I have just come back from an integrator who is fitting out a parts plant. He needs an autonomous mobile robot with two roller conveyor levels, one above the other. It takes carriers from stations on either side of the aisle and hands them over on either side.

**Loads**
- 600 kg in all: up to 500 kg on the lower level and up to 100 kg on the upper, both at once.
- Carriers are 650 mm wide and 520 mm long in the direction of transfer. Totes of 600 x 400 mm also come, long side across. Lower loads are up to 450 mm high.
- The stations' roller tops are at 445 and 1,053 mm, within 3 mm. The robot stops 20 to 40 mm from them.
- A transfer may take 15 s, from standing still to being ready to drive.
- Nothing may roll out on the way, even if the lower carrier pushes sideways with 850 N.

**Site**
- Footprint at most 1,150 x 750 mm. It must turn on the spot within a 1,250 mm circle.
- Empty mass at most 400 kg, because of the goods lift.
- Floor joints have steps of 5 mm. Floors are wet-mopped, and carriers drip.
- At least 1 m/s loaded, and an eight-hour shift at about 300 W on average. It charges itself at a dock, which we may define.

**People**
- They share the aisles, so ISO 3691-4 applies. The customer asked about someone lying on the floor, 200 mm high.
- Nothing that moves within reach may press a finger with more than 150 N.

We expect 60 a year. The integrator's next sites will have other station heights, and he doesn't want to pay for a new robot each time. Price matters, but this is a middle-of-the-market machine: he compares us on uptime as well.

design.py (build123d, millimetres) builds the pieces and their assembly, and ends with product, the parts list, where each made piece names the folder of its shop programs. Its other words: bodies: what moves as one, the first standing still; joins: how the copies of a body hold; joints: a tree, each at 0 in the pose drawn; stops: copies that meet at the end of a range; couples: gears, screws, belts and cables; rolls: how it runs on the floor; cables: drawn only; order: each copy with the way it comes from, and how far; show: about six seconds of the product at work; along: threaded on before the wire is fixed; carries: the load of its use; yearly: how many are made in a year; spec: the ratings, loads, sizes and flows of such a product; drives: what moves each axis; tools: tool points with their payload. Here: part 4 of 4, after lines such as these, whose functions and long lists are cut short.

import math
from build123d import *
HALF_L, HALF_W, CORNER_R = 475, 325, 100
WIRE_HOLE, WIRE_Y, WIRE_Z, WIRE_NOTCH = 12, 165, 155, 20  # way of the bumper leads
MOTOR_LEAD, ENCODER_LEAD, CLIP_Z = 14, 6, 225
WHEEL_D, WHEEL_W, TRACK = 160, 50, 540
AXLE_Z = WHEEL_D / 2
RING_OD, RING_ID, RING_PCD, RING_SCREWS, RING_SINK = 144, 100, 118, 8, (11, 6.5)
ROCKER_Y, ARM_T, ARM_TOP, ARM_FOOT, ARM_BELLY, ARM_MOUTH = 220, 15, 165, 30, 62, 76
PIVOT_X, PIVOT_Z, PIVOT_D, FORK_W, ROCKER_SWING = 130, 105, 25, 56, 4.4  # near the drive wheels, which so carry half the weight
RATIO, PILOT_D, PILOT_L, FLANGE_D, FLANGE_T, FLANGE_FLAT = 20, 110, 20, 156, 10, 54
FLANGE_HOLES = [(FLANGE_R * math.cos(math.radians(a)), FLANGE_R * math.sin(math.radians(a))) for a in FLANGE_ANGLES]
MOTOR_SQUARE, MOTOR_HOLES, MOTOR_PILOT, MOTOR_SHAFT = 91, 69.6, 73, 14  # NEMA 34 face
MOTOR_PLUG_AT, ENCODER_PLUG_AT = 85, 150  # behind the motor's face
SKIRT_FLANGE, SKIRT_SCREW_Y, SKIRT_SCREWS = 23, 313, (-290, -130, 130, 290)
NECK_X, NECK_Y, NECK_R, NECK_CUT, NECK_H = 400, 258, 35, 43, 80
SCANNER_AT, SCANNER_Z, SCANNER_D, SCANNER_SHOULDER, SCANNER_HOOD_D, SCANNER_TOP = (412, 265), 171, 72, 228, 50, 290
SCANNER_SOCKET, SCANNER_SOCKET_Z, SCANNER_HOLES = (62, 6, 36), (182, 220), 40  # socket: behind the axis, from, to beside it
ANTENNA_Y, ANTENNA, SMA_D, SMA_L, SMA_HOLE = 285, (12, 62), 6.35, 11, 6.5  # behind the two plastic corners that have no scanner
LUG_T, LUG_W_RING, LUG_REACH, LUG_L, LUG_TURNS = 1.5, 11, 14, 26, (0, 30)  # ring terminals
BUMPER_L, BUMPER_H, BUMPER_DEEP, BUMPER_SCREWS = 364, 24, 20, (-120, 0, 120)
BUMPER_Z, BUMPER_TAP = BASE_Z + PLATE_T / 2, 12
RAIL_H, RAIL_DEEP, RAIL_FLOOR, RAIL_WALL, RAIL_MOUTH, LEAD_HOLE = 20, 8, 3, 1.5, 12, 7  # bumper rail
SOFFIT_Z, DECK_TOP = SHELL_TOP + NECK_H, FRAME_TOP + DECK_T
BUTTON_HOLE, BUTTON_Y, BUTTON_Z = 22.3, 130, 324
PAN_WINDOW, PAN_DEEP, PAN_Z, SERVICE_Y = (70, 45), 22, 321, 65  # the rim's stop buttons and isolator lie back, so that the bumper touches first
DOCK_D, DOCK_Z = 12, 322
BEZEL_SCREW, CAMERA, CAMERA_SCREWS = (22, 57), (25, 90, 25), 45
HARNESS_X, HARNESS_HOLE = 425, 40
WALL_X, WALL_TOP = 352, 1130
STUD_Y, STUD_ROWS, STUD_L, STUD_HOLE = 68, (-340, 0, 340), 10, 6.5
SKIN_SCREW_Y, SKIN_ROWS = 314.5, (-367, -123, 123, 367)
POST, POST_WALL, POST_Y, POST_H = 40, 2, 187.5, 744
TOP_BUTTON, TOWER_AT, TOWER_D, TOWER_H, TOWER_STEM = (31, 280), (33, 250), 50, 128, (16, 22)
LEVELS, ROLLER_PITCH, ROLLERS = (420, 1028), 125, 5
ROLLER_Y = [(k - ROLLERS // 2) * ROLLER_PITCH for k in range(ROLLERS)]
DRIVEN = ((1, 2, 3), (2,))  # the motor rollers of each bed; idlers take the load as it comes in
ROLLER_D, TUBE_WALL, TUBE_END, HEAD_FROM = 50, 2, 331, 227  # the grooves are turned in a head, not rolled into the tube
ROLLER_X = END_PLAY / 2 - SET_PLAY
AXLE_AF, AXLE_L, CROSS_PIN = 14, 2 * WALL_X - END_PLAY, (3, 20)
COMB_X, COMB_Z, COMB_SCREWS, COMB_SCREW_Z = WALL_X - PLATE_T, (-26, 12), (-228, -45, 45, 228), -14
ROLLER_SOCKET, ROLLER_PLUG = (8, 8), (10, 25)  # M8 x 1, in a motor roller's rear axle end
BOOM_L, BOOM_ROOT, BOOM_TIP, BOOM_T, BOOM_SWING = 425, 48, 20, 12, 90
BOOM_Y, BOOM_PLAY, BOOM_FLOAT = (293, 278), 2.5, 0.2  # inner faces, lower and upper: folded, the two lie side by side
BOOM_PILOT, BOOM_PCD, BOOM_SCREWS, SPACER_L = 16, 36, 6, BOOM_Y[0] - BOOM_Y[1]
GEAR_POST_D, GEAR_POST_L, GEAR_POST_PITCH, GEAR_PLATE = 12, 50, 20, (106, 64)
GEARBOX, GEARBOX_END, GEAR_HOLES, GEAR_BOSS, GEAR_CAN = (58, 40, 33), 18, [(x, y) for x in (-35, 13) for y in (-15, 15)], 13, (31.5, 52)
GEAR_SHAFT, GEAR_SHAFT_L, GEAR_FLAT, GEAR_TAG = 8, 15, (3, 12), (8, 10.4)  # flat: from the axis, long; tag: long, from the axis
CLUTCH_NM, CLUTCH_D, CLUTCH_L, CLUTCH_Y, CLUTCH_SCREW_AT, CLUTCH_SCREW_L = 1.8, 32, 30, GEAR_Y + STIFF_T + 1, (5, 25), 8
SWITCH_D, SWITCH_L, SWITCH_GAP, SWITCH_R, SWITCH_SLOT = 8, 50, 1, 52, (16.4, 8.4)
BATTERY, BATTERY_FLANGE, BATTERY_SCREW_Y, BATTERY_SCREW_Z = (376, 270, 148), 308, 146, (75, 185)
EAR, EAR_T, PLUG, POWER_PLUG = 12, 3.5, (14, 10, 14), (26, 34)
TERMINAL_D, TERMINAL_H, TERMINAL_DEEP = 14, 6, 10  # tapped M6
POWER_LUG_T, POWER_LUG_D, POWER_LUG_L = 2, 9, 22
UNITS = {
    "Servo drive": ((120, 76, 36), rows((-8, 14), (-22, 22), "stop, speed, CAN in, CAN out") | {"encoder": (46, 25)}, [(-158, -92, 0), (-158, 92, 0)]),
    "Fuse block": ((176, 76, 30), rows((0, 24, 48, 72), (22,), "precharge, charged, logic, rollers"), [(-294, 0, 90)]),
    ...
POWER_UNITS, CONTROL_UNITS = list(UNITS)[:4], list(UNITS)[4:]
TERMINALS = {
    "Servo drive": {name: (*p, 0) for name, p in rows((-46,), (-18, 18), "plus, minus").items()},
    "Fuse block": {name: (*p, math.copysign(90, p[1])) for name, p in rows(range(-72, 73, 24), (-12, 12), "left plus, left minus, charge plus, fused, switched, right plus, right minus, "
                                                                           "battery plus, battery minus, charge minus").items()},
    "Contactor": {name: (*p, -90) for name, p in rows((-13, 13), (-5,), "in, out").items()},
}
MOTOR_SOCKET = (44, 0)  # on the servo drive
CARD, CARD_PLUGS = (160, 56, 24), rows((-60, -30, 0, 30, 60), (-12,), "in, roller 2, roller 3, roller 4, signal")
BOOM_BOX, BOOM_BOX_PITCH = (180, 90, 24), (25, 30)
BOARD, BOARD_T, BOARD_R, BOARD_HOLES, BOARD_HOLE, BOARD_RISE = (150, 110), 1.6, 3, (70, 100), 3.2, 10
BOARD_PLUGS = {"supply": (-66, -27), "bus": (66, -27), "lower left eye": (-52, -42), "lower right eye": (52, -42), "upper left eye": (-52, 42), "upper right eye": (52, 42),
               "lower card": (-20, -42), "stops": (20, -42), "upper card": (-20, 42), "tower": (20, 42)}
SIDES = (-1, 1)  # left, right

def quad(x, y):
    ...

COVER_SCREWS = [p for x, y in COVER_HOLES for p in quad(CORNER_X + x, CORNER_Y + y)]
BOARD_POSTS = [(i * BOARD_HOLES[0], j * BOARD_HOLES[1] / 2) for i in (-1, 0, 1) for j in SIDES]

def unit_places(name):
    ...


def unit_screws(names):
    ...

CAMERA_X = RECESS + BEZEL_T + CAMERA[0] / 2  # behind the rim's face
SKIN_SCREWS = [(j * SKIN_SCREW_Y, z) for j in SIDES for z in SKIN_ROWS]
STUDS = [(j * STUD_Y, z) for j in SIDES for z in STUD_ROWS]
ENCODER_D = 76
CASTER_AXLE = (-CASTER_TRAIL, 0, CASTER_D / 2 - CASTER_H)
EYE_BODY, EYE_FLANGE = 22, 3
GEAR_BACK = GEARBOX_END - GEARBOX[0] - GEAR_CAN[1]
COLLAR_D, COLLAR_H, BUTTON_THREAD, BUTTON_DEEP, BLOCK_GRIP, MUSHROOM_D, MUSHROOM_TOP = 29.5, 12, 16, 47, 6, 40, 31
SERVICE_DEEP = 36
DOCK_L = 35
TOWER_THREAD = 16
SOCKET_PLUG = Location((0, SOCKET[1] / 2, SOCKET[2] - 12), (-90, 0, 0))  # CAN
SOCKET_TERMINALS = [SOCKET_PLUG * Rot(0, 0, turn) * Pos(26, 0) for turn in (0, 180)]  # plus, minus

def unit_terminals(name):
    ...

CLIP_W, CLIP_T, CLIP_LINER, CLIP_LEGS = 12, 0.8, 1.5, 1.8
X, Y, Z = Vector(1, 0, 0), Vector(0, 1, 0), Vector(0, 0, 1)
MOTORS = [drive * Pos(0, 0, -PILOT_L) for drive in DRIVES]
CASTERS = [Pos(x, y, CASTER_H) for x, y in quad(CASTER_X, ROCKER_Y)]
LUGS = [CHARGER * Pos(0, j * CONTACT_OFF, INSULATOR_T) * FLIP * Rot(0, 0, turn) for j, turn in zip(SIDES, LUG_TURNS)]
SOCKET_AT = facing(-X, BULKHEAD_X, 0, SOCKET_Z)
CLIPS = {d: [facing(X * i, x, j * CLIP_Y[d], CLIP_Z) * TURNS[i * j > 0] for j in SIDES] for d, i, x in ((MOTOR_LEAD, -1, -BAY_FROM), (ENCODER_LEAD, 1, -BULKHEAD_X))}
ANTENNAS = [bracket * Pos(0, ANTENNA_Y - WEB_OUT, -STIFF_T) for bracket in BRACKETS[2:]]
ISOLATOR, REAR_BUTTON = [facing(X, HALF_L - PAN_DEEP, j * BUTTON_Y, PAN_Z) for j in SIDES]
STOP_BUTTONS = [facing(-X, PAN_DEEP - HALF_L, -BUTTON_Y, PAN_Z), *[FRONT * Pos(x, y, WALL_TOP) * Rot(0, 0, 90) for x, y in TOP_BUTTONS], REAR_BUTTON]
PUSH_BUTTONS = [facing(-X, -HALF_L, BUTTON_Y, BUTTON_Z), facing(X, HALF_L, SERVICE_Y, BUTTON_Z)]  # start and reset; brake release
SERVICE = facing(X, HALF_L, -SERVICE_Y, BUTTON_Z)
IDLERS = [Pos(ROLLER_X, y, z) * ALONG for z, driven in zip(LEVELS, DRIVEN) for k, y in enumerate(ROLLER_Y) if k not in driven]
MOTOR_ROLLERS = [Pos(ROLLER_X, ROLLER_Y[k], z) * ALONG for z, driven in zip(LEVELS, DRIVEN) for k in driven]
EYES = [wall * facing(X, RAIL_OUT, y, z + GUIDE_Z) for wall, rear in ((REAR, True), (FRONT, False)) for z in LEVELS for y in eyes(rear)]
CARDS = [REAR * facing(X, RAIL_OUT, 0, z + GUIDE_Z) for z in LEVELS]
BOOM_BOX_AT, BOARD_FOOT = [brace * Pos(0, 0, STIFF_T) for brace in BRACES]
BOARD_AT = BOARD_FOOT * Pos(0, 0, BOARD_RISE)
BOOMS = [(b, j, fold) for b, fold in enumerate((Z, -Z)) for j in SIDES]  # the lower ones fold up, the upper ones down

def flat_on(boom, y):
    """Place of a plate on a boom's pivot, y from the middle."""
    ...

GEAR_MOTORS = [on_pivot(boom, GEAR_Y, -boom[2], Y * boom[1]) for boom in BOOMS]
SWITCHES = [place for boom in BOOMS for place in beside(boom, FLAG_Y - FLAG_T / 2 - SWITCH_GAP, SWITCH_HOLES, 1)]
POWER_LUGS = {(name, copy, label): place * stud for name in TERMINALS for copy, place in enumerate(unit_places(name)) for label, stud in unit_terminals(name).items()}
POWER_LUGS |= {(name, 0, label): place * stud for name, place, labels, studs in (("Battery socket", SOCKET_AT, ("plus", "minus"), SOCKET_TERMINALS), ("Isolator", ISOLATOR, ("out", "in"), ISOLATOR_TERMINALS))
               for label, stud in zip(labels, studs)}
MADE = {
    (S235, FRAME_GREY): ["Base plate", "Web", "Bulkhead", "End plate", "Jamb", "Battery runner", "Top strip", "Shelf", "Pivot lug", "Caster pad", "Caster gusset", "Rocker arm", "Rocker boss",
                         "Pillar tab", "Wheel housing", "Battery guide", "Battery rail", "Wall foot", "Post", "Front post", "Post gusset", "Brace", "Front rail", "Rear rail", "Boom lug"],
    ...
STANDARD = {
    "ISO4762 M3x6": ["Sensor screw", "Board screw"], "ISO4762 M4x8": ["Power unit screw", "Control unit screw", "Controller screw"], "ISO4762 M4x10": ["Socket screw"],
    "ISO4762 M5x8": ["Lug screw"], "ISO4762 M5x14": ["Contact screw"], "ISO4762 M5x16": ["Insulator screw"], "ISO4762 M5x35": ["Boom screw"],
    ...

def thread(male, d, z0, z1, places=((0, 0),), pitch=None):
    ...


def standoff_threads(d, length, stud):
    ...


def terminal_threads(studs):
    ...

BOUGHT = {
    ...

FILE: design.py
    "signal tower 50 mm, three-colour LED, 24 V 3 W": {
        "Tower lamp": ("pc", "white plastic", 110), "Tower stem": ("aluminium", "aluminium", 25, thread(True, TOWER_STEM[0], -TOWER_THREAD, 0, pitch=1.5)),
        "Tower nut": ("steel", "zinc steel", 9, thread(False, TOWER_STEM[0], 0, 6, pitch=1.5))},
    "LiFePO4 battery 48 V 60 Ah in a steel drawer, with fuse, protection board, thermistors and CAN": {"Battery": ("steel", "#24406e paint", 30000)},
    "floating blind-mate battery socket 58 V 150 A, with CAN contacts": {"Battery socket": ("pa6 with copper contacts", "grey plastic", 180, terminal_threads(SOCKET_TERMINALS))},
    "servo drive 48 V, 30 A, 60 A peak, CAN, with brake output, safe stop 1, safe torque off and encoder signal output": {
        "Servo drive": ("aluminium", "black anodised aluminium", 520, terminal_threads(unit_terminals("Servo drive").values()))},
    "fuse block 58 V, 100 A main fuse, branch fuses, switched plus bar and minus bar": {"Fuse block": ("pa6", "black plastic", 520, terminal_threads(unit_terminals("Fuse block").values()))},
    "DC contactor 150 A, 24 V coil with suppressor": {"Contactor": ("pa6", "grey plastic", 260, terminal_threads(unit_terminals("Contactor").values()))},
    "DC-DC converter 48 V to 24 V, 480 W, with two-channel enable": {"Converter": ("aluminium", "aluminium", 320)},
    "fused distribution block 24 V, two inputs of 20 A, eight outlets with blade fuses of 2 to 15 A": {"Distribution block": ("pa6", "black plastic", 200)},
    "precharge resistor 47 ohm 50 W with relay": {"Precharge resistor": ("aluminium", "brass", 45)},
    "fanless computer 24 V 30 W": {"Computer": ("aluminium", "dark grey paint", 950)},
    "safety controller 24 V, two-channel, with relay outputs and speed and direction monitor for two axes": {"Safety controller": ("pa6", "yellow plastic", 450)},
    "dual-band wireless router 24 V": {"Router": ("aluminium", "#2c5aa0 paint", 180)},
    "inertial measuring unit, USB": {"Inertial sensor": ("aluminium", "orange paint", 45)},
    "warning sounder 24 V": {"Sounder": ("abs", "black plastic", 70)},
    "driver card for three motor rollers, 24 V, 4 A each, two speeds, with brake outputs": {"Roller card": ("abs", "black plastic", 220)},
    "four-channel DC motor controller 24 V, current limit 1.2 A, with separate logic supply, limit switch inputs and relay outputs": {"Boom controller": ("pa6", "grey plastic", 320)},
    "weld stud M4 x 10, steel": {"Panel stud": ("steel", "steel", 1, thread(True, 4, 0.8, STUD_L))},
    "serrated flange nut M4, steel": {"Panel nut": ("steel", "zinc steel", 1.5, thread(False, 4, 0, 4.6))},
    "angled ring terminal 10 mm2, M5": {"Cable lug": ("copper", "tin", 7)},
    "angled ring terminal 10 to 16 mm2, M6": {"Power lug": ("copper", "tin", 9)},
    "insulating rubber boot for an angled M6 ring terminal": {"Terminal boot": ("rubber", "black rubber", 4)},
    "rubber grommet for a 40 mm hole, 40 x 32, 6 mm panel": {"Grommet": ("rubber", "black rubber", 9)},
    "push-in rubber bush for a 12 mm hole, bore 8, 8 long": {"Frame bush": ("rubber", "black rubber", 1)},
    "P-clip 14 mm, band 12 wide, rubber-lined steel, M5": {"Motor clip band": ("zinc steel", "zinc steel", 6.3), "Motor clip liner": ("rubber", "black rubber", 1.5)},
    "P-clip 6 mm, band 12 wide, rubber-lined steel, M5": {"Encoder clip band": ("zinc steel", "zinc steel", 4.4), "Encoder clip liner": ("rubber", "black rubber", 0.7)},
    "slotted spring pin ISO 8752 3 x 20, heavy duty, 6.32 kN": {"Axle pin": ("spring steel", "oiled spring steel", 0.7)},
    "slotted spring pin ISO 8752 6 x 35, heavy duty, 26.04 kN": {"Flag pin": ("spring steel", "oiled spring steel", 4.6)},
    "slotted spring pin ISO 8752 8 x 16": {"Deck dowel": ("spring steel", "oiled spring steel", 3.7)},
    "slotted spring pin ISO 8752 8 x 16, heavy duty": {"Wall dowel": ("spring steel", "oiled spring steel", 3.7)},
    "push-in rubber bush for a 7 mm hole, bore 4.2, 4.5 long": {"Cable bush": ("rubber", "black rubber", 0.3)},
    "male-female round standoff M6 x 50 + 8, 12 across, steel": {"Gear standoff": ("steel", "zinc steel", 42, standoff_threads(6, GEAR_POST_L, 8))},
    "male-female hexagon standoff M6 x 80 + 12, 10 across flats, steel": {"Shell pillar": ("steel", "zinc steel", 54, standoff_threads(6, NECK_H, 12))},
    "nickel-plated brass board pillar M3 x 10 with 6 mm stud": {"Board standoff": ("brass", "nickel", 2, standoff_threads(3, BOARD_RISE, 6))},
}
PIECES = {name: {"folder": name.lower().replace(" ", "_"), "material": material, "finish": finish} for (material, finish), names in MADE.items() for name in names}
PIECES |= {name: {"bought": size} for size, names in STANDARD.items() for name in names}
PIECES |= {name: {"bought": unit, **dict(zip(("material", "finish", "grams", "threads"), facts))} for unit, parts in BOUGHT.items() for name, facts in parts.items()}
for bright in ("Panel screw", "Door screw", "Skin screw", "Deck screw", "Hatch screw", "Axle plate screw", "Terminal screw"):
    PIECES[bright]["finish"] = "zinc steel"


def some(name, count, group=0):
    """The copies of a piece in groups of count: the first group, or a later one."""
    return [f"{name}-{group * count + k + 1}" for k in range(count)]


def each(number, *names):
    return [f"{name}-{number}" for name in names]


def spot(place):
    return tuple(place.position)


def joined(how, first, others):
    return [[first, other, how] for other in others]


def hinge(name, on, place, axis, **more):
    return {"name": name, "type": "hinge", "on": on, "moves": name, "at": spot(place), "axis": tuple(axis), **more}


HANDS, ENDS, BEDS = ("left", "right"), ("front", "rear"), ("lower", "upper")
BODIES, JOINTS, COUPLES, DRIVE_LIST, END_STOPS, JOINS = {"chassis": []}, [], [], [], [], []
MOTOR_NM, MOTOR_PEAK_NM, MOTOR_RPM, GEAR_YIELD = 3.2, 8, 3000, 0.9  # the peak is that of the drive's 60 A

# Rockers, drive wheels and motors; a rocker swings only as it follows an uneven floor
# Planets, ring gear and seal lie inside the bought reducer and are not drawn
for s, (hand, j) in enumerate(zip(HANDS, SIDES)):
    n, rocker, wheel, rotor = s + 1, f"{hand} rocker", f"{hand} wheel", f"{hand} rotor"
    BODIES[rocker] = [*each(n, "Rocker arm", "Rocker boss", "Reducer housing", "Motor stator", "Motor brake", "Motor encoder"), *each(n + 2, "Caster pad", "Caster plate"),
                      *some("Pivot bush", 2, s), *some("Hub bearing inner ring", 2, s), *some("Reducer screw", len(FLANGE_HOLES), s), *some("Motor screw", 4, s), *some("Caster screw", 4, s + 2)]
    BODIES[wheel] = [*each(n, "Reducer hub", "Wheel ring", "Tyre"), *some("Hub bearing outer ring", 2, s), *some("Wheel screw", RING_SCREWS, s)]
    BODIES[rotor] = each(n, "Motor rotor", "Reducer sun")
    JOINTS += [hinge(rocker, "chassis", Pos(PIVOT_X, j * ROCKER_Y, PIVOT_Z), Y, range=[-ROCKER_SWING, ROCKER_SWING], holds_by="load"),
               hinge(wheel, rocker, Pos(0, j * TRACK / 2, AXLE_Z), -Y), hinge(rotor, rocker, MOTORS[s], -Y)]
    END_STOPS += [{"joint": rocker, "at": -k * ROCKER_SWING, "between": [f"Rocker arm-{n}", buffer]} for k, buffer in zip(SIDES, some("Buffer rubber", 2, s))]
    COUPLES += [{"follows": rotor, "drive": wheel, "ratio": RATIO, "between": each(n, "Reducer sun", "Reducer hub"), "unit": True}]
    DRIVE_LIST += [{"joint": wheel, "by": each(n, "Motor stator", "Motor rotor"), "rated": round(MOTOR_NM * RATIO * GEAR_YIELD), "peak": round(MOTOR_PEAK_NM * RATIO * GEAR_YIELD),
                    "speed": MOTOR_RPM * 6 / RATIO, "brake": True}]
    JOINS += joined("weld", f"Rocker arm-{n}", [f"Rocker boss-{n}", f"Caster pad-{n + 2}"]) + joined("press", f"Rocker boss-{n}", some("Pivot bush", 2, s))
    JOINS += joined("overmould", f"Tyre-{n}", [f"Wheel ring-{n}"])

CASTER_NAMES = [f"{end} {hand} caster" for end in ENDS for hand in HANDS]
for c, (name, place, carrier) in enumerate(zip(CASTER_NAMES, CASTERS, ("chassis", "chassis", "left rocker", "right rocker"))):
    BODIES[f"{name} swivel"], BODIES[f"{name} wheels"] = [f"Caster fork-{c + 1}"], some("Caster wheel", 2, c)
    JOINTS += [hinge(f"{name} swivel", carrier, place, Z), hinge(f"{name} wheels", f"{name} swivel", place * Pos(CASTER_AXLE), -Y)]

# Roller beds: 500 kg on a wooden bottom (rolling factor 0.05) asks 6.1 N m of three motor rollers, and 100 kg above asks 1.2 N m of one
# Belts, stretched by 6%, turn only idlers: an upper one pulls 20 N at most, and a loaded lower end roller is turned by the carrier
# The rated carrier, 650 x 520, puts 981 N on each of five rollers, and up to 1843 N on the leading one of four; coming from a station 3 too high, it puts 3.1 kN on a motor roller
# From a station too low it bridges, and lands on an end roller; these are idlers, which bear its whole weight
SKINS, motor, idler = [], 0, 0
for b, (bed, z) in enumerate(zip(BEDS, LEVELS)):
    names, pulleys = [f"{bed} roller {k + 1}" for k in range(ROLLERS)], []
    for k, (name, y) in enumerate(zip(names, ROLLER_Y)):
        if k in DRIVEN[b]:
            tube, axle = each(motor + 1, "Motor roller tube", "Motor roller drive")
            BODIES[name] = [tube, *some("Motor roller cap", 2, motor)]
            DRIVE_LIST.append({"joint": name, "by": [axle, tube], "rated": 3, "peak": 6, "speed": 690, "brake": True})
            motor += 1
        else:
            housings, rings = some("Bearing housing", 2, idler), some("Roller bearing outer ring", 2, idler)
            tube, head, axle = each(idler + 1, "Roller tube", "Groove head", "Roller axle")
            BODIES[name] = [head, tube, *housings, *rings]
            JOINS += joined("press", tube, [head, housings[0]]) + joined("press", head, housings[1:]) + [[*two, "press"] for two in zip(housings, rings)]
            JOINS += joined("press", axle, some("Axle pin", 2, idler))
            idler += 1
        pulleys.append(BODIES[name][0])
        SKINS.append(tube)
        JOINTS.append(hinge(name, "chassis", Pos(0, y, z), X))
    for k in (1, 0, 3, 4):
        driver = k + 1 if k < ROLLERS // 2 else k - 1
        COUPLES.append({"follows": names[k], "drive": names[driver], "between": [pulleys[k], pulleys[driver]], "belt": some("Belt", ROLLERS - 1, b)[min(k, driver)]})

# Load stops: open while a load crosses their side. Shut, a boom reaches past the middle of the lane and leaves 290; it keeps 850 N, which is 500 kg on a slope of 10 degrees
# A load slows to 0.05 m/s at the middle sensor, halts at the far one, 10 or more before the shut boom, and is backed to the middle; a boom moves only with all end sensors of its side clear
# It moves only while both scanners' fields are clear; the motor runs on for 0.3 s after a switch, to seat the flag on its stop, and backs off if no switch answers in 2.5 s
# Under 100 N at its tip a shut lower boom rests on its stop screw, with 1.5 kN; an upper one gives way, its switch halts the wheels after 1.4 degrees, and it is lifted again
# Worm and wheel lie inside the bought gearbox and are not drawn
STOP_NAMES = [f"{bed} {hand} load stop" for bed in BEDS for hand in HANDS]
for k, (name, boom) in enumerate(zip(STOP_NAMES, BOOMS)):
    BODIES[name] = [*each(k + 1, "Boom", "Boom spacer", "Boom shaft", "Boom flag", "Flag pin", "Clutch drum", "Clutch hub", "Boom gear shaft"), *some("Boom screw", BOOM_SCREWS, k), *some("Clutch screw", 2, k)]
    JOINTS.append(hinge(name, "chassis", flat_on(boom, POST_Y), boom[2].cross(X), range=[0, BOOM_SWING]))
    END_STOPS += [{"joint": name, "at": angle, "between": [f"Boom flag-{k + 1}", stop]} for angle, stop in ((0, some("Gear standoff", 2, k)[0]), (BOOM_SWING, f"Stop screw-{k + 1}"))]
    DRIVE_LIST.append({"joint": name, "by": each(k + 1, "Boom gearbox", "Boom gear shaft"), "rated": CLUTCH_NM, "peak": CLUTCH_NM, "speed": 48, "brake": True})
    JOINS += joined("press", f"Flag pin-{k + 1}", each(k + 1, "Boom flag", "Boom shaft"))
    for lug, bush in zip(some("Boom lug", 2, k), some("Boom bush", 2, k)):
        JOINS += [[lug, f"Front post-{1 + (boom[1] < 0)}", "weld"], [lug, bush, "press"]]

# Welds: MAG fillets on frames, TIG stitches on covers, stud welds behind the centre panels
JOINS += joined("weld", "Base plate-1", [*some("Web", 2), *some("Bulkhead", 2), "End plate-1", *some("Jamb", 2), *some("Battery runner", 2), *some("Battery guide", 2), *some("Pivot lug", 2)])
JOINS += joined("weld", "Shell top-1", ["Front panel-1", "Rear panel-1", *some("Shell corner", 2), *some("Scanner corner", 2), *some("Neck", 2), *some("Panel tab", 4)])
JOINS += joined("weld", "Soffit-1", ["Front rim-1", "Rear rim-1", *some("Side rim", 2), *some("Button pan", 3)]) + joined("weld", "Rear rim-1", some("Button pan", 2)) + joined("weld", "Front rim-1", ["Button pan-3"])
JOINS += joined("press", "Rear panel-1", some("Door nut", 4))
for s in (0, 1):
    n = s + 1
    JOINS += joined("weld", f"Web-{n}", [*some("Bulkhead", 2), "End plate-1", *each(n, "Jamb", "Top strip", "Shelf", "Pillar tab", "Wheel housing", "Caster pad", "Caster gusset")])
    JOINS += [[bar, end, "weld"] for bar in each(n, "Battery guide", "Battery rail") for end in ("Bulkhead-2", f"Jamb-{n}")]
    JOINS += [[f"Pivot lug-{n}", f"Shelf-{n}", "weld"], [f"Caster gusset-{n}", f"Caster pad-{n}", "weld"], [f"Wheel housing-{n}", "Base plate-1", "weld"]]
    JOINS += [[f"Hatch-{n}", f"Hatch gasket-{n}", "glue"], ["Front skin-1", f"Slot pad-{n}", "glue"]]
    JOINS += [[f"Top strip-{n}", f"Deck dowel-{n}", "press"], [f"Bumper rail-{n}", f"Bumper edge-{n}", "press"], ["Deck plate-1", f"Grommet-{n}", "snap"],
              [("Front panel-1", "Rear panel-1")[s], f"Cable bush-{n}", "press"], [("End plate-1", "Jamb-2")[s], f"Frame bush-{n}", "press"]]
    for post, foot, rib in zip(some(("Front post", "Post")[s], 2), some("Wall foot", 2, s), some("Post gusset", 2, s)):
        JOINS += joined("weld", post, [foot, rib, f"Brace-{n}", *some(("Front rail", "Rear rail")[s], 2)]) + [[foot, rib, "weld"]]
    JOINS += joined("weld", ("Front cap-1", "Rear cap-1")[s], some("Wall cover", 2, s)) + joined("weld", f"Centre panel-{n}", some("Panel stud", len(STUDS), s))
for k in range(4):
    JOINS += joined("press", f"Wall cover-{k + 1}", some("Clinch nut", len(SKIN_ROWS), k))
for pin, foot in zip(some("Wall dowel", 4), (2, 1, 3, 4)):
    JOINS += joined("press", pin, [f"Wall foot-{foot}", "Deck plate-1"])
JOINS += [[*each(k + 1, "Power lug", "Terminal boot"), "press"] for k in range(len(POWER_LUGS))]


# ---- Order of assembly ----
# Each weldment is welded and coated before anything is screwed to it, and each lead is laid as its units go in; neither is a step here
def put(copies, way=Z, travel=100, **more):
    return {"put": [copies] if isinstance(copies, str) else copies, "from": tuple(way), "travel": travel, **more}


def group(name, first, *steps):
    return {"group": name, "steps": [{"put": [first] if isinstance(first, str) else first}, *steps]}


def button_steps(name, n, out):
    """A panel control: its front from outside, then nut and contacts from behind."""
    front = {"Stop button": ("body", "head"), "Isolator": ("knob",)}.get(name)
    return [put([f"{name} {part}-{n}" for part in front] if front else f"{name}-{n}", out, 40), put(f"{name} nut-{n}", -out, 20), put(f"{name} contacts-{n}", -out, 20)]


def lug_steps(path, *units):
    numbers = [k + 1 for k, (name, _, _) in enumerate(POWER_LUGS) if name in units]
    return [{"put": [f"{piece}-{n}" for n in numbers], "path": [tuple(move) for move in path]} for piece in ("Power lug", "Terminal screw", "Terminal boot")]


def caster_steps(c):
    return [put([*each(c + 1, "Caster plate", "Caster fork"), *some("Caster wheel", 2, c)], -Z, 150), put(some("Caster screw", 4, c), -Z, 110)]


ORDER = [{"put": ["Base plate-1"]}, put(some("Bulkhead", 2)), put(["End plate-1", *some("Jamb", 2), *some("Battery runner", 2)]), put(some("Battery guide", 2) + some("Battery rail", 2), Z, 250),
         put(some("Wheel housing", 2), Z, 200), put(some("Web", 2), Z, 320), put(some("Caster pad", 2), -Z, 100)]
for n, j in zip((1, 2), SIDES):
    ORDER += [put(each(n, "Caster gusset", "Pivot lug"), Y * j), put(each(n, "Shelf", "Pillar tab"), Y * j), put(f"Top strip-{n}")]
ORDER += [put([*some("Buffer stud", 4), *some("Buffer rubber", 4)], -Z, 30), put(some("Buffer nut", 4), Z, 20), *caster_steps(0), *caster_steps(1)]
for s, (hand, j) in enumerate(zip(HANDS, SIDES)):
    n, out = s + 1, Y * j
    ORDER += [group(f"{hand} drive", f"Rocker arm-{n}", put(f"Rocker boss-{n}", out), put(f"Caster pad-{n + 2}", -Z),
                    *[put(bush, Y * k, 40) for bush, k in zip(some("Pivot bush", 2, s), SIDES)],
                    put([*each(n, "Reducer housing", "Reducer sun", "Reducer hub"), *some("Hub bearing inner ring", 2, s), *some("Hub bearing outer ring", 2, s)], out),
                    put(some("Reducer screw", len(FLANGE_HOLES), s), -out, 40),
                    put(each(n, "Motor stator", "Motor rotor", "Motor brake", "Motor encoder"), -out), put(some("Motor screw", 4, s), -out, 170),
                    *caster_steps(s + 2)),
              put(f"@{hand} drive", -Z, 180), put(f"Pivot pin-{n}", out, 150),
              {"put": [f"Keeper-{n}"], "path": [tuple(Z * 8), tuple(out * 80)]}, put(some("Keeper screw", 2, s), out, 60),
              group(f"{hand} tyred ring", f"Wheel ring-{n}", {"put": [f"Tyre-{n}"], "in_place": "poured"}), put(f"@{hand} tyred ring", out), put(some("Wheel screw", RING_SCREWS, s), out, 60)]
for s, j in enumerate(SIDES):
    n = s + 1
    ORDER += [put(f"Frame bush-{n}", X * j, 20), group(f"scanner {n}", f"Scanner bracket-{n}", put(f"Scanner-{n}"), put(some("Scanner screw", 2, s), -Z, 30)),
              group(f"antenna {n}", f"Scanner bracket-{n + 2}", put(f"Antenna-{n}", -Z, 30), put(f"Antenna nut-{n}", Z, 20)),
              {"put": [f"@scanner {n}"], "path": [tuple(Z * 20), tuple(Y * j * 100)]}, {"put": [f"@antenna {n}"], "path": [tuple(Z * 20), tuple(Y * j * 100)]},
              put(some("Bracket screw", 2, s) + some("Bracket screw", 2, s + 2), Y * j, 110)]
ORDER += [put("Battery socket-1", -X, 40), put(some("Socket screw", 2), -X, 30)]
for s, (lead_name, way) in enumerate((("Motor", -X), ("Encoder", X))):
    ORDER += [*[put(each(n, f"{lead_name} clip band", f"{lead_name} clip liner"), way, 30) for n in (1, 2)], put(some("Clip screw", 2, s), way, 30)]
for s, (name, units) in enumerate((("Power", POWER_UNITS), ("Control", CONTROL_UNITS))):
    ORDER += [group(f"{name} electrics", f"{name} tray-1", put([copy for unit in units for copy in some(unit, len(UNITS[unit][2]))]), put(some(f"{name} unit screw", len(unit_screws(units))))),
              {"put": [f"@{name} electrics"], "path": [tuple(Z * 60), tuple(X * 20 * SIDES[s]), tuple(Z * 260)]}, put(some("Tray screw", 4, s), Z, 320)]
ORDER += lug_steps([Z * 40], *TERMINALS, "Battery socket")
for s, j in enumerate(SIDES):
    ORDER += [{"put": [f"Service cover-{s + 1}"], "path": [tuple(Y * j * 5), tuple(-X * 12), tuple(Y * j * 140)]}, put(some("Service cover screw", 4, s), Y * j, 140)]
ORDER += [group("shell", "Shell top-1", put(some("Shell corner", 2) + some("Scanner corner", 2), Z, 40), put("Front panel-1", -X, 150), put("Rear panel-1", X, 150), put("Neck-1"), put("Neck-2"),
                put(some("Panel tab", 4), -Z, 60), put("Cable bush-1", X, 20), put(["Cable bush-2", *some("Door nut", 4)], -X, 20)),
          put("@shell", Z, 340), put(some("Shell pillar", 4), Z, 150),
          *[put(f"Corner cover-{k + 1}", Vector(i, j).normalized()) for k, (i, j) in enumerate(quad(1, 1))], put(some("Cover screw", len(COVER_SCREWS)), -Z, 30),
          group("charging block", "Charge insulator-1", put(some("Charge contact", 2), -X, 30), put(some("Contact screw", 4), X, 30), put(some("Cable lug", 2), X, 30), put(some("Lug screw", 2), X, 40)),
          put("@charging block", -X), put(some("Insulator screw", 2), -X, 40)]
for s, j in enumerate(SIDES):
    n = s + 1
    ORDER += [put(f"Side panel-{n}", Y * j, 40), put(some("Panel screw", 2, s), Y * j, 20), put(f"Skirt-{n}", Y * j, 50), put(some("Skirt screw", len(SKIRT_SCREWS), s), -Z, 20),
              put(f"Bumper rail-{n}", X * j, 30), put(some("Bumper screw", len(BUMPER_SCREWS), s), X * j, 30), put(f"Bumper edge-{n}", X * j, 30)]
ORDER += [group("rim", "Soffit-1", put("Front rim-1", -X, 150), put("Rear rim-1", X, 150), put("Side rim-1", -Y, 30), put("Side rim-2", Y, 30), put(some("Button pan", 3), Z, 60),
                put("Camera bezel-1", -X, 50), put(some("Bezel screw", 2), Z, 60), put("Depth camera-1", X, 40), put(some("Camera screw", 2), -Z, 20),
                *button_steps("Stop button", 1, -X), *button_steps("Push button", 1, -X), *button_steps("Push button", 2, X), *button_steps("Stop button", 4, X),
                *button_steps("Isolator", 1, X), put("Service socket-1", X, 50), put("Service socket nut-1", -X, 45),
                *[step for n, j in zip((1, 2), SIDES) for step in (put(f"Docking sensor-{n}", Y * j, 50), put(f"Docking sensor nut-{n}", -Y * j, 45))]),
          put("@rim"), put(some("Soffit screw", 4), Z, 70), *lug_steps([-X * 40, Y * 30, Z * 100], "Isolator"), put(some("Deck dowel", 2), Z, 30),
          group("deck", "Deck plate-1", put(some("Grommet", 2), Z, 20)), put("@deck"), put(some("Deck screw", 6), Z, 30)]
for s in (0, 1):
    ORDER += [group(f"hatch {s + 1}", f"Hatch-{s + 1}", put(f"Hatch gasket-{s + 1}", -Z, 20)), put(f"@hatch {s + 1}"), put(some("Hatch screw", 4, s), Z, 30)]

def wall_steps(s, posts, skin, *more):
    """A wall's welded frame with its skin and combs, built aside."""
    out, name = X * SIDES[s], ENDS[s].capitalize()
    return [group(f"{ENDS[s]} wall", some(posts, 2), put(some("Wall foot", 2, s), -Z), put(some("Post gusset", 2, s), out), put(some(f"{name} rail", 2), -out), put(f"Brace-{s + 1}", out), *more,
                  put(f"{skin}-1", -out), put(some("Roller comb", 2, s), -out), put(some("Comb screw", 2 * len(COMB_SCREWS), s), out)),
            put(f"@{ENDS[s]} wall", out, 150), put(some("Wall dowel", 2, s), Z, 30), put(some("Wall bolt", 2, s) + some("Foot screw", 4, s), Z, 40)]


def dropped(what):
    """A roller comes in from the side, over its combs, and down into their notches."""
    return {"put": [what], "path": [tuple(Z * 60), tuple(-Y * 600)]}


def into_wall(copies, out, travel):
    """A part of a boom's drive comes into the open front wall, and then outboard along the shaft."""
    return {"put": [copies] if isinstance(copies, str) else copies, "path": [tuple(-out * travel), tuple(-X * 100)]}


BUSH_STEPS = [put(bush, Y * j * way, 30) for k, (_, j, _) in enumerate(BOOMS) for bush, way in zip(some("Boom bush", 2, k), (-1, 1))]
ORDER += [*wall_steps(1, "Post", "Wall skin"), *wall_steps(0, "Front post", "Front skin", put(some("Boom lug", 2 * len(BOOMS)), -X, 60), *BUSH_STEPS),
          put(some("Cross tie", 2), -Z, 60), put(some("Tie screw", 2), -X), put(some("Tie screw", 2, 1), X)]
for k in range(len(IDLERS)):
    tube, head, axle = each(k + 1, "Roller tube", "Groove head", "Roller axle")
    for e, (housing, outer, inner) in enumerate(zip(*(some(name, 2, k) for name in ("Bearing housing", "Roller bearing outer ring", "Roller bearing inner ring")))):
        ORDER.append(group(f"cartridge {k + 1} {ENDS[e]}", housing, put([outer, inner], -X * SIDES[e], 50)))
    ORDER += [group(f"axle {k + 1}", axle, put(some("Axle pin", 2, k), Y, 30)),
              group(f"idler {k + 1}", tube, put(head, X), put(f"@cartridge {k + 1} rear", X), put(f"@axle {k + 1}", -X, AXLE_L), put(f"@cartridge {k + 1} front", -X)), dropped(f"@idler {k + 1}")]
for k in range(len(MOTOR_ROLLERS)):
    ORDER += [group(f"motor roller {k + 1}", [*each(k + 1, "Motor roller tube", "Motor roller drive"), *some("Motor roller cap", 2, k)], put(f"Axle plate-{k + 1}", X, 30)), dropped(f"@motor roller {k + 1}")]
ORDER += [{"put": some("Axle plate screw", 2 * len(MOTOR_ROLLERS)), "path": [tuple(-X * 20), tuple(Z * 60)]}, {"put": some("Belt", 8), "in_place": "threaded"},
          put(some("Rear guide", 2), -X, 40), put(some("Guide screw", 8), X), put(some("Front guide", 2), X, 40), put(some("Front guide screw", 8), X, 40),
          put(some("Axle screw", len(LEVELS) * ROLLERS), -X), put(some("Slot pad", 2), X, 6), put(some("Roller plug", len(MOTOR_ROLLERS)), X),
          put(some("Roller card", 2) + some("Load sensor", 4), X), put(some("Card screw", 4) + some("Sensor screw", 8), X),
          put(some("Board standoff", len(BOARD_POSTS)), X), put("IO board-1", X), put(some("Board screw", len(BOARD_POSTS)), X)]
for k, (b, j, _) in reversed(list(enumerate(BOOMS))):
    n, out = k + 1, Y * j
    stack, nuts, clutch_screws = each(n, "Boom spacer", "Boom")[::-1 if b else 1], some("Boom switch nut", 4, k), some("Clutch screw", 2, k)
    ORDER += [group(f"boom {n}", f"Boom shaft-{n}", *[put(piece, out, 40) for piece in stack], put(some("Boom screw", BOOM_SCREWS, k), out, 50)), put(f"@boom {n}", out, 200),
              into_wall(f"Stop screw-{n}", out, 12), into_wall(some("Gear standoff", 2, k), out, 12), into_wall(f"Boom flag-{n}", out, 32), put(f"Flag pin-{n}", -X, 50),
              into_wall(each(n, "Clutch drum", "Clutch hub"), out, 14), put(clutch_screws[1], -X, 40),
              group(f"boom drive {n}", f"Gear plate-{n}", put(each(n, "Boom gearbox", "Boom motor", "Boom motor tags", "Boom gear shaft"), -out, 30), put(some("Gearbox screw", 4, k), out, 20),
                    put(some("Boom switch", 2, k), -out, 50), put(nuts[:2], -out, 20), put(nuts[2:], out, 40)),
              into_wall(f"@boom drive {n}", out, 12), into_wall(some("Gear plate screw", 2, k), out, 20), put(clutch_screws[0], -X, 40)]
ORDER += [put([*some("Load sensor", 2, 2), "Boom controller-1"], -X), put(some("Sensor screw", 4, 2) + some("Controller screw", 2), -X)]
TOP_FITTINGS = [[*button_steps("Stop button", 2, Z), *button_steps("Stop button", 3, Z)], [put(["Tower stem-1", "Tower lamp-1"]), put("Tower nut-1", -Z, 30)]]
for s, end in enumerate(ENDS):
    out = X * SIDES[s]
    ORDER += [group(f"{end} centre panel", f"Centre panel-{s + 1}", put(some("Panel stud", len(STUDS), s), -out, 20)),
              group(f"{end} hood", some("Wall cover", 2, s), put(f"{end.capitalize()} cap-1"), put(some("Clinch nut", len(SKIN_SCREWS), s), out, 10),
                    put(f"@{end} centre panel", out, 30), put(some("Panel nut", len(STUDS), s), -out, 30), *TOP_FITTINGS[s]),
              put(f"@{end} hood", out, 150), put(some("Skin screw", len(SKIN_SCREWS), s), -out, 30)]
ORDER += [put("Battery-1", X, BATTERY[0] + 70), put(some("Battery catch", 2), X, 40), put(some("Battery screw", 4) + some("Catch screw", 4), X, 60),
          put("Battery door-1", X, 40), put(some("Door screw", 4), X, 30)]

# ---- Wiring ----
# 48 V battery rail, 48 A at both motors' rating and 120 A for seconds, 16 mm2 on ring lugs: battery, its socket, isolator, 100 A fuse, contactors 1 and 2 in series, the switched bar,
#   both servo drives, and back by the minus bar. A fused branch charges the switched bar through the precharge resistor and its relay. CAN runs computer, left drive, right drive, battery.
#   Each drive feeds its motor and brake by the orange lead, 4 x 4 mm2 and a pair, reads its encoder by the green one, and passes that signal on to the safety controller.
# 48 V charging rail, 40 A, 10 mm2: contacts, contactor 3, fuse block. The contacts are dead until the safety controller closes that contactor; their leads have 60 to spare, to draw the block.
# 24 V logic rail, 10 A, from converter 1 on a fused branch; two wire links close both channels of its enable, so it is live whenever the isolator is on. A 4 mm2 lead, good for the converter's 20 A,
#   takes it to the distribution block, whose fuses guard the leads to router (2 A, 0.5 mm2), computer (3 A, 0.75 mm2), IO board with load sensors and tower (2 A),
#   the boom controller's logic with its relays and eight switches (2 A, 0.5 mm2), and the safety controller (5 A, 0.75 mm2), which feeds scanners, contactor coils, precharge relay,
#   and each drive's brake supply and stop inputs; the rear push button lifts the brakes by it, for pushing.
# 24 V conveyor rail, 20 A, from converter 2 on a fused branch of the switched bar, is motor power only. A 4 mm2 lead takes it to the block, whose fuses guard the leads to the lower roller card (15 A, 2.5 mm2)
#   and the upper (5 A, 1 mm2), with their motor rollers and brakes, and to the boom controller's four bridges (7.5 A, 1 mm2). The IO board gives the cards run, direction and creep, and the boom controller open or shut.
#   The safety controller enables this rail only while both wheels stand and the scanners see nobody within reach on the aisle side; without it the rollers' brakes close, worms and clutches keep the booms, and their switches go on reporting.
#   It lets the wheels turn only while the boom controller's relays, which open when dead, report all four booms shut.
# Four stop buttons, two bumper edges and two scanners reach the safety controller on two channels. It has the drives brake at 1.4 m/s2, watches that ramp, and then closes the brakes and takes the torque off;
#   a button or bumper also drops both contactors, which cuts wheels, rollers and booms. It picks the scanners' fields by speed and direction: 1.2 m/s forward, 0.3 in reverse and at a station.
# The drives start at 0.5 m/s2 at most; floors may have steps of 5. The scanners' data, the service socket and both antennas reach the computer through the router.
# Red leads have one core, as have the black returns of battery, drives, charging and boom motors; all others have several.
# Leads are bundled and tied to the frame every 200 mm; they are drawn singly and without the ties
RED, BLACK, ORANGE, GREEN, YELLOW, SIGNAL = (f"{colour} rubber" for colour in ("red", "black", "orange", "green", "yellow", "grey"))
BEND = 3.3  # radius, in cable diameters
DUCT_Y, RISER_X, BUTTON_RISER_X, DROP_X, CROSS_X, OVER_POWER = 212, HARNESS_X, 444, -96, 330, 195


def lead(d, finish, *corners, last="chassis"):
    """A cable along straight runs between corners; its last bend and its end ride on the body named."""
    points = [Vector(p) for p in corners]
    ways = [(b - a).normalized() for a, b in zip(points, points[1:])]
    through = [(points[0], ways[0])]
    for p, a, b in zip(points[1:], ways, ways[1:]):
        back = BEND * d * math.tan(math.radians(a.get_angle(b)) / 2)
        through += [(p - a * back, a), (p + b * back, b)]
    through.append((points[-1], ways[-1]))
    return {"d": d, "finish": finish, "through": [["chassis" if k < len(through) - 2 else last, tuple(p), tuple(way)] for k, (p, way) in enumerate(through)]}


def port(name, label, copy=0):
    case, sockets, _ = UNITS[name]
    return (unit_places(name)[copy] * Pos(*sockets[label], case[2] + PLUG[2])).position


def lug(name, label, copy=0):
    """The mouth of the ring lug on a terminal."""
    return (POWER_LUGS[name, copy, label] * Pos(LUG_REACH, 0, TERMINAL_H + POWER_LUG_L)).position


def up(p, z):
    """From a plug straight up to z."""
    return [p, Vector(p.X, p.Y, z)]


def down(p, z):
    return up(p, z)[::-1]


def hop(d, finish, a, b, z):
    return lead(d, finish, *up(a, z), *down(b, z))


def across(d, finish, a, y, z, b, low=OVER_POWER):
    """From a plug behind, over both bulkheads at y and z, and down to a plug on the power tray."""
    return lead(d, finish, *up(a, z), (a.X - 45, y, z), (DROP_X, y, z), (DROP_X, y, low), *down(b, low))


def forward(a, y, z, x):
    """From a plug on the control tray aside to y, and along there to x."""
    return [*up(a, z), (a.X - 30, y, z), (x, y, z)]


def out_of(p, x):
    """From a plug in a wall straight outward to x."""
    return [p, Vector(math.copysign(x, p.X), p.Y, p.Z)]


def into(p, x):
    return out_of(p, x)[::-1]


def wall_plug(place, case, socket):
    return (place * Pos(*socket, case[2] + PLUG[2])).position


def board_plug(name):
    return (BOARD_AT * Pos(*BOARD_PLUGS[name], BOARD_T)).position


def behind(place, deep=BUTTON_DEEP):
    return (place * Pos(0, 0, -deep)).position


def box_plug(k, row):
    return wall_plug(BOOM_BOX_AT, BOOM_BOX, (k * BOOM_BOX_PITCH[0], row * BOOM_BOX_PITCH[1]))


DRIVE, FUSE, RELAY, PRECHARGE, DCDC, BLOCK, PC, SAFETY, ROUTER = "Servo drive", "Fuse block", "Contactor", "Precharge resistor", "Converter", "Distribution block", "Computer", "Safety controller", "Router"
BATTERY_CAN = (SOCKET_AT * SOCKET_PLUG * Pos(0, 0, PLUG[2])).position
CHARGE_MINUS, CHARGE_PLUS = ((place * Pos(LUG_REACH, 0, LUG_L)).position for place in LUGS)
FEED, SWITCHED, CAMERA_Z = lug("Isolator", "in"), lug("Isolator", "out"), SOFFIT_Z + 17.5
CABLES = [
    # power
    lead(8, RED, *up(lug("Battery socket", "plus"), FEED.Z), (150, FEED.Y, FEED.Z), FEED),
    lead(8, RED, SWITCHED, (lug(FUSE, "battery plus").X, SWITCHED.Y, SWITCHED.Z), *down(lug(FUSE, "battery plus"), SWITCHED.Z)),
    across(8, BLACK, lug("Battery socket", "minus"), 40, 304, lug(FUSE, "battery minus"), 210),
    hop(8, RED, lug(FUSE, "fused"), lug(RELAY, "in", 0), 175), hop(8, RED, lug(RELAY, "out", 0), lug(RELAY, "in", 1), 155), hop(8, RED, lug(RELAY, "out", 1), lug(FUSE, "switched"), 175),
    *[hop(8, finish, lug(FUSE, f"{hand} {pole}"), lug(DRIVE, pole, s), 145) for s, hand in enumerate(HANDS) for pole, finish in (("plus", RED), ("minus", BLACK))],
    hop(4, RED, port(FUSE, "precharge"), port(PRECHARGE, "in"), 125), hop(4, RED, port(PRECHARGE, "out"), port(FUSE, "charged"), 125),
    across(5, BLACK, port(DCDC, "in", 0), -16, 300, port(FUSE, "logic")), across(6, BLACK, port(DCDC, "in", 1), -24, 300, port(FUSE, "rollers")),
    # charging, each lead with a loop
    *[lead(6, finish, a, (-385, a.Y, a.Z), (-385, a.Y, 225), *down(b, 225)) for finish, a, b in ((RED, CHARGE_PLUS, lug(RELAY, "in", 2)), (BLACK, CHARGE_MINUS, lug(FUSE, "charge minus")))],
    hop(6, RED, lug(RELAY, "out", 2), lug(FUSE, "charge plus"), 150),
    # contactor coils, the drives' stop inputs and speed signals, and CAN
    *[across(4, YELLOW, port(SAFETY, f"contactor {k + 1}"), y, 308, port(RELAY, "coil", k)) for k, y in enumerate((8, 24, 16))],
    across(4, YELLOW, port(SAFETY, "precharge"), 30, 314, port(PRECHARGE, "coil")),
    *[across(4, finish, port(SAFETY, f"{hand} {label}"), j * y, z, port(DRIVE, label, s)) for s, (hand, j) in enumerate(zip(HANDS, SIDES)) for label, finish, y, z in (("stop", YELLOW, 18, 316), ("speed", GREEN, 24, 320))],
    across(4, SIGNAL, port(PC, "CAN"), -32, 302, port(DRIVE, "CAN in", 0)), hop(4, SIGNAL, port(DRIVE, "CAN out", 0), port(DRIVE, "CAN in", 1), 186),
    across(4, SIGNAL, BATTERY_CAN, 0, 300, port(DRIVE, "CAN out", 1)),
    # on the control tray
    hop(8, BLACK, port(DCDC, "out", 0), port(BLOCK, "logic"), 288), hop(8, BLACK, port(DCDC, "out", 1), port(BLOCK, "conveyor"), 292),
    hop(5, BLACK, port(BLOCK, "computer"), port(PC, "supply"), 304), hop(4, BLACK, port(BLOCK, "router"), port(ROUTER, "supply"), 276), hop(5, BLACK, port(BLOCK, "safety"), port(SAFETY, "supply"), 306),
    hop(4, YELLOW, port(SAFETY, "rollers"), port(DCDC, "enable", 1), 296), hop(5, GREEN, port(PC, "network"), port(ROUTER, "computer"), 300), hop(5, GREEN, port(SAFETY, "network"), port(ROUTER, "safety"), 300),
    hop(4, SIGNAL, port(PC, "inertia"), port("Inertial sensor", "data"), 332), hop(4, SIGNAL, port(SAFETY, "sounder"), port("Sounder", "in"), 296),
    # controls and camera in the rim
    lead(5, YELLOW, *forward(port(SAFETY, "button 1"), 150, BUTTON_Z, -345), (-345, -BUTTON_Y, PAN_Z), behind(STOP_BUTTONS[0])),
    lead(5, SIGNAL, *forward(port(SAFETY, "start"), 158, 316, -330), (-390, BUTTON_Y, BUTTON_Z), behind(PUSH_BUTTONS[0])),
    lead(5, YELLOW, *up(port(SAFETY, "button 4"), PAN_Z), (CROSS_X, BUTTON_Y, PAN_Z), behind(REAR_BUTTON)),
    lead(5, SIGNAL, *up(port(SAFETY, "brakes"), BUTTON_Z), (CROSS_X + 20, SERVICE_Y, BUTTON_Z), behind(PUSH_BUTTONS[1])),
    lead(5, GREEN, *up(port(ROUTER, "service"), BUTTON_Z), (150, -SERVICE_Y, BUTTON_Z), behind(SERVICE, SERVICE_DEEP)),
    lead(4, SIGNAL, *forward(port(PC, "camera"), -156, 306, -355), (-355, 30, CAMERA_Z), (CAMERA_X + CAMERA[0] / 2 + PLUG[2] - HALF_L, 30, CAMERA_Z)),
    *[lead(4, SIGNAL, *up(port(PC, f"{hand} dock"), 304), (CROSS_X - 10, j * 150, 304), (CROSS_X - 10, j * 226, 304), (0, j * 226, DOCK_Z), (0, j * (HALF_W - DOCK_L), DOCK_Z)) for hand, j in zip(HANDS, SIDES)],
]
# Motor and encoder leads are clipped to the bulkhead, and arch from there to each rocker
for s, hand in enumerate(HANDS):
    motor = (MOTORS[s] * Pos(0, MOTOR_SQUARE / 2 + POWER_PLUG[1], -MOTOR_PLUG_AT)).position
    encoder = (MOTORS[s] * Pos(0, ENCODER_D / 2 - 1 + PLUG[2], -ENCODER_PLUG_AT)).position
    outlet = (unit_places(DRIVE)[s] * Pos(*MOTOR_SOCKET, UNITS[DRIVE][0][2] + POWER_PLUG[1])).position
    for d, finish, plug, low, high, top, end in ((MOTOR_LEAD, ORANGE, outlet, 135, 205, 326, motor), (ENCODER_LEAD, GREEN, port(DRIVE, "encoder", s), 140, 140, 265, encoder)):
        clip = (CLIPS[d][s] * Pos(0, 0, d / 2 + CLIP_LINER + CLIP_T)).position
        CABLES.append(lead(d, finish, *up(plug, low), (clip.X, clip.Y, high), (clip.X, clip.Y, top), *down(end, top), last=f"{hand} rocker"))
# Scanners, antennas and bumpers; their leads run between web and neck
SCANNER_LEAD, BUMPER_LEAD = (SCANNER_AT[0] - SCANNER_SOCKET[0], SCANNER_AT[1] + 20, 192), HALF_L - WIRE_NOTCH / 2 - 1
for i, end, antenna, scanner_way, bumper_way in (
        (-1, "front", ANTENNAS[1], [(CROSS_X, 99, 302), (CROSS_X, -DUCT_Y, 302)], [(-370, -WIRE_Y, WIRE_Z), (-370, -WIRE_Y, 300), (CROSS_X + 8, -WIRE_Y, 300), (CROSS_X + 8, 110, 300)]),
        (1, "rear", ANTENNAS[0], [], [(CROSS_X, WIRE_Y, WIRE_Z), (CROSS_X, WIRE_Y, 300)])):
    (x, y, z), tip = SCANNER_LEAD, (antenna * Pos(0, 0, SMA_L)).position
    CABLES += [lead(6, YELLOW, *up(port(SAFETY, f"{end} scanner"), 302), *scanner_way, (i * 305, i * DUCT_Y, 302), (i * 305, i * DUCT_Y, z), (i * 305, i * y, z), (i * x, i * y, z)),
               lead(5, GREEN, *up(port(ROUTER, f"{end} scanner"), 288), (130, i * (DUCT_Y + 10), 288), (i * 293, i * (DUCT_Y + 10), 288), (i * 293, i * (DUCT_Y + 10), z + 11), (i * 293, i * y, z + 11), (i * x, i * y, z + 11)),
               lead(3, BLACK, *up(port(ROUTER, f"{end} antenna"), 276), (145, -i * 200, 276), (i * 300, -i * 200, 276), (i * 300, -i * 200, z + 11), (i * 300, tip.Y, z + 11), *down(tip, z + 11)),
               lead(4, YELLOW, (i * (HALF_L + RAIL_DEEP), i * WIRE_Y, BUMPER_Z), (i * BUMPER_LEAD, i * WIRE_Y, BUMPER_Z), (i * BUMPER_LEAD, i * WIRE_Y, WIRE_Z), *bumper_way, *down(port(SAFETY, f"{end} bumper"), 300))]
# Front wall: both stop buttons, and the boom controller with its motors, switches and the middle load sensors
for n, j in ((2, 1), (3, -1)):
    side, y = (STOP_BUTTONS[n - 1] * Pos(0, -10, 12 - BUTTON_DEEP)).position, j * 10
    CABLES.append(lead(5, YELLOW, *forward(port(SAFETY, f"button {n}"), 171 - 4 * j, 330, -335), (-385, y, 330), (-RISER_X, y, 330), (-RISER_X, y, 540),
                       (-BUTTON_RISER_X, j * 112, 640), (-BUTTON_RISER_X, j * 112, side.Z), *into(side, BUTTON_RISER_X)))
CABLES += [lead(7, SIGNAL, *out_of(board_plug("stops"), 455), (455, board_plug("stops").Y, 600), (RISER_X + 8, 5, 520), (RISER_X + 8, 5, 326), (-RISER_X - 8, 0, 326), (-RISER_X - 8, 0, 540), (-464, 0, 620), *into(box_plug(0, 0), 464)),
           lead(4, BLACK, *up(port(BLOCK, "boom logic"), 306), (40, 0, 306), (-RISER_X, 0, 306), (-RISER_X, 0, 540), (-456, box_plug(1, 0).Y + 12, 620), (-456, box_plug(1, 0).Y + 12, 670), *into(box_plug(1, 0), 456)),
           lead(6, BLACK, *up(port(BLOCK, "boom motors"), 306), (20, -6, 306), (8 - RISER_X, -4, 306), (8 - RISER_X, -4, 540), (-461, box_plug(2, 0).Y + 12, 620), (-461, box_plug(2, 0).Y + 12, 670), *into(box_plug(2, 0), 461)),
           lead(5, YELLOW, *up(port(SAFETY, "booms"), 326), (150, 10, 326), (8 - RISER_X, 5, 326), (8 - RISER_X, 5, 540), (-461, box_plug(-2, 0).Y - 12, 620), (-461, box_plug(-2, 0).Y - 12, 670), *into(box_plug(-2, 0), 461))]
for k, (b, j, fold) in enumerate(BOOMS):
    for pole, finish in zip(SIDES, (BLACK, RED)):
        tag = (GEAR_MOTORS[k] * Pos(GEAR_BACK - GEAR_TAG[0], pole * GEAR_TAG[1], -GEARBOX[2] / 2)).position
        CABLES.append(lead(2, finish, tag, tag + fold * 20, (-452, tag.Y + 2 * pole, tag.Z + fold.Z * 70), *into(box_plug(-3 * j, SIDES[b]) + Y * 2 * pole, 452)))
    for e, y in enumerate((60, 72)):
        tail = (SWITCHES[2 * k + e] * Pos(0, 0, -SWITCH_L)).position
        CABLES.append(lead(3.5, SIGNAL, tail, (tail.X, j * y, tail.Z), (-453, j * y, tail.Z), *into(box_plug(-j * (e + 1), SIDES[b]), 453)))
EYE_PLUGS = [(eye * Pos(0, 0, EYE_BODY + PLUG[2])).position for eye in EYES]
CABLES += [lead(4, SIGNAL, *out_of(EYE_PLUGS[4 + b], 454), *into(box_plug(0, row), 454)) for b, row in enumerate(SIDES)]
# Rear wall: supplies and bus come up from the chassis; the IO board serves cards, sensors and tower
CARD_PORTS = [{label: wall_plug(card, CARD, socket) for label, socket in CARD_PLUGS.items()} for card in CARDS]
SUPPLY, BUS = board_plug("supply"), board_plug("bus")
CABLES += [
    lead(6, BLACK, *up(port(BLOCK, "board"), 310), (RISER_X + 2, -9, 310), (RISER_X + 2, -9, 520), (445, SUPPLY.Y, 620), *into(SUPPLY, 445)),
    lead(8, BLACK, *up(port(BLOCK, "lower card"), 316), (RISER_X - 8, -3, 316), (RISER_X - 8, -3, 375), (RISER_X, CARD_PORTS[0]["in"].Y, 405), *into(CARD_PORTS[0]["in"], RISER_X)),
    lead(6, BLACK, *up(port(BLOCK, "upper card"), 308), (RISER_X + 10, -5, 308), (RISER_X + 10, -5, 500), (440, -100, 600), (440, -100, 900), *into(CARD_PORTS[1]["in"], 440)),
    lead(5, SIGNAL, *up(port(PC, "bus"), 316), (360, 9, 316), (RISER_X - 4, 9, 316), (RISER_X - 4, 9, 400), (445, BUS.Y, 620), *into(BUS, 445)),
    lead(4, SIGNAL, *out_of(board_plug("tower"), 440), (440, 120, 1040), (WALL_X + TOWER_AT[0] + 35, TOWER_AT[1], 1040), (WALL_X + TOWER_AT[0], TOWER_AT[1], 1085), (WALL_X + TOWER_AT[0], TOWER_AT[1], WALL_TOP - TOWER_THREAD)),
]
for b, (bed, z) in enumerate(zip(BEDS, LEVELS)):
    for k in DRIVEN[b]:
        x = 432 if ROLLER_Y[k] else 413
        CABLES.append(lead(5, BLACK, *out_of(Vector(ROLLER_X + AXLE_L / 2 + ROLLER_PLUG[1], ROLLER_Y[k], z), x), *into(CARD_PORTS[b][f"roller {k + 1}"], x)))
    CABLES.append(lead(4, SIGNAL, *out_of(board_plug(f"{bed} card"), 432), *into(CARD_PORTS[b]["signal"], 432)))
    CABLES += [lead(4, SIGNAL, *out_of(board_plug(f"{bed} {hand} eye"), 436), *into(EYE_PLUGS[2 * b + s], 436)) for s, hand in enumerate(HANDS)]
# A link of 0.25 mm2 across each channel of the logic converter's enable plug
LINK_D, LINK_SPAN, LINK_ROWS, LINK_H = 1.3, 9, 4, 10
ENABLE = port(DCDC, "enable", 0)
CABLES += [hop(LINK_D, RED, *(ENABLE + Vector(i * LINK_ROWS, j * LINK_SPAN) / 2 for j in SIDES), ENABLE.Z + LINK_H) for i in SIDES]

LOWER_KG, UPPER_KG = 500, 100  # 600 kg in all
HOLD_N, HOLD_AT = 850, 240  # on a lower boom, at the middle of what the carrier touches
product = {
    "name": "AMR with two-level roller conveyor, 600 kg",
    "yearly": 60,
    "pieces": PIECES, "bodies": BODIES, "joins": JOINS, "joints": JOINTS, "stops": END_STOPS, "couples": COUPLES, "drives": DRIVE_LIST, "cables": CABLES, "order": ORDER,
    "rolls": {"along": tuple(-X), "wheels": [[f"{hand} wheel", f"Tyre-{s + 1}"] for s, hand in enumerate(HANDS)] + [[f"{name} wheels", *some("Caster wheel", 2, c)] for c, name in enumerate(CASTER_NAMES)]},
    "tools": [{"on": f"Roller comb-{b + 1}", "at": [0, 0, z + ROLLER_D / 2], "payload_kg": kg} for b, (z, kg) in enumerate(zip(LEVELS, (LOWER_KG, UPPER_KG)))],
    "carries": [{"on": SKINS[b * ROLLERS:(b + 1) * ROLLERS], "newtons": round(9.81 * kg)} for b, kg in enumerate((LOWER_KG, UPPER_KG))],
    "show": [{"move": {"lower roller 3": -900, "upper roller 3": 900}, "light": True, "seconds": 1.3, "steady": True},
             {"move": {name: BOOM_SWING for name in STOP_NAMES}, "seconds": 1.9},
             {"move": {"roll": 500}, "seconds": 1.2},
             {"move": {name: 0 for name in STOP_NAMES[1::2]}, "seconds": 1.9},
             {"move": {"lower roller 3": -1800, "upper roller 3": 1800}, "seconds": 1.3, "steady": True}],
    "spec": {"size": [2 * (HALF_L + BUMPER_DEEP), 2 * HALF_W, WALL_TOP + TOWER_STEM[1] + TOWER_H], "grams": 280000, "volts": 48, "watts": 300, "run_hours": 8,
             "loads": [{"on": "Boom-1", "newtons": HOLD_N, "way": tuple(-Y), "at": spot(flat_on(BOOMS[0], BOOM_Y[0]) * Pos(HOLD_AT, 0))}]},
}
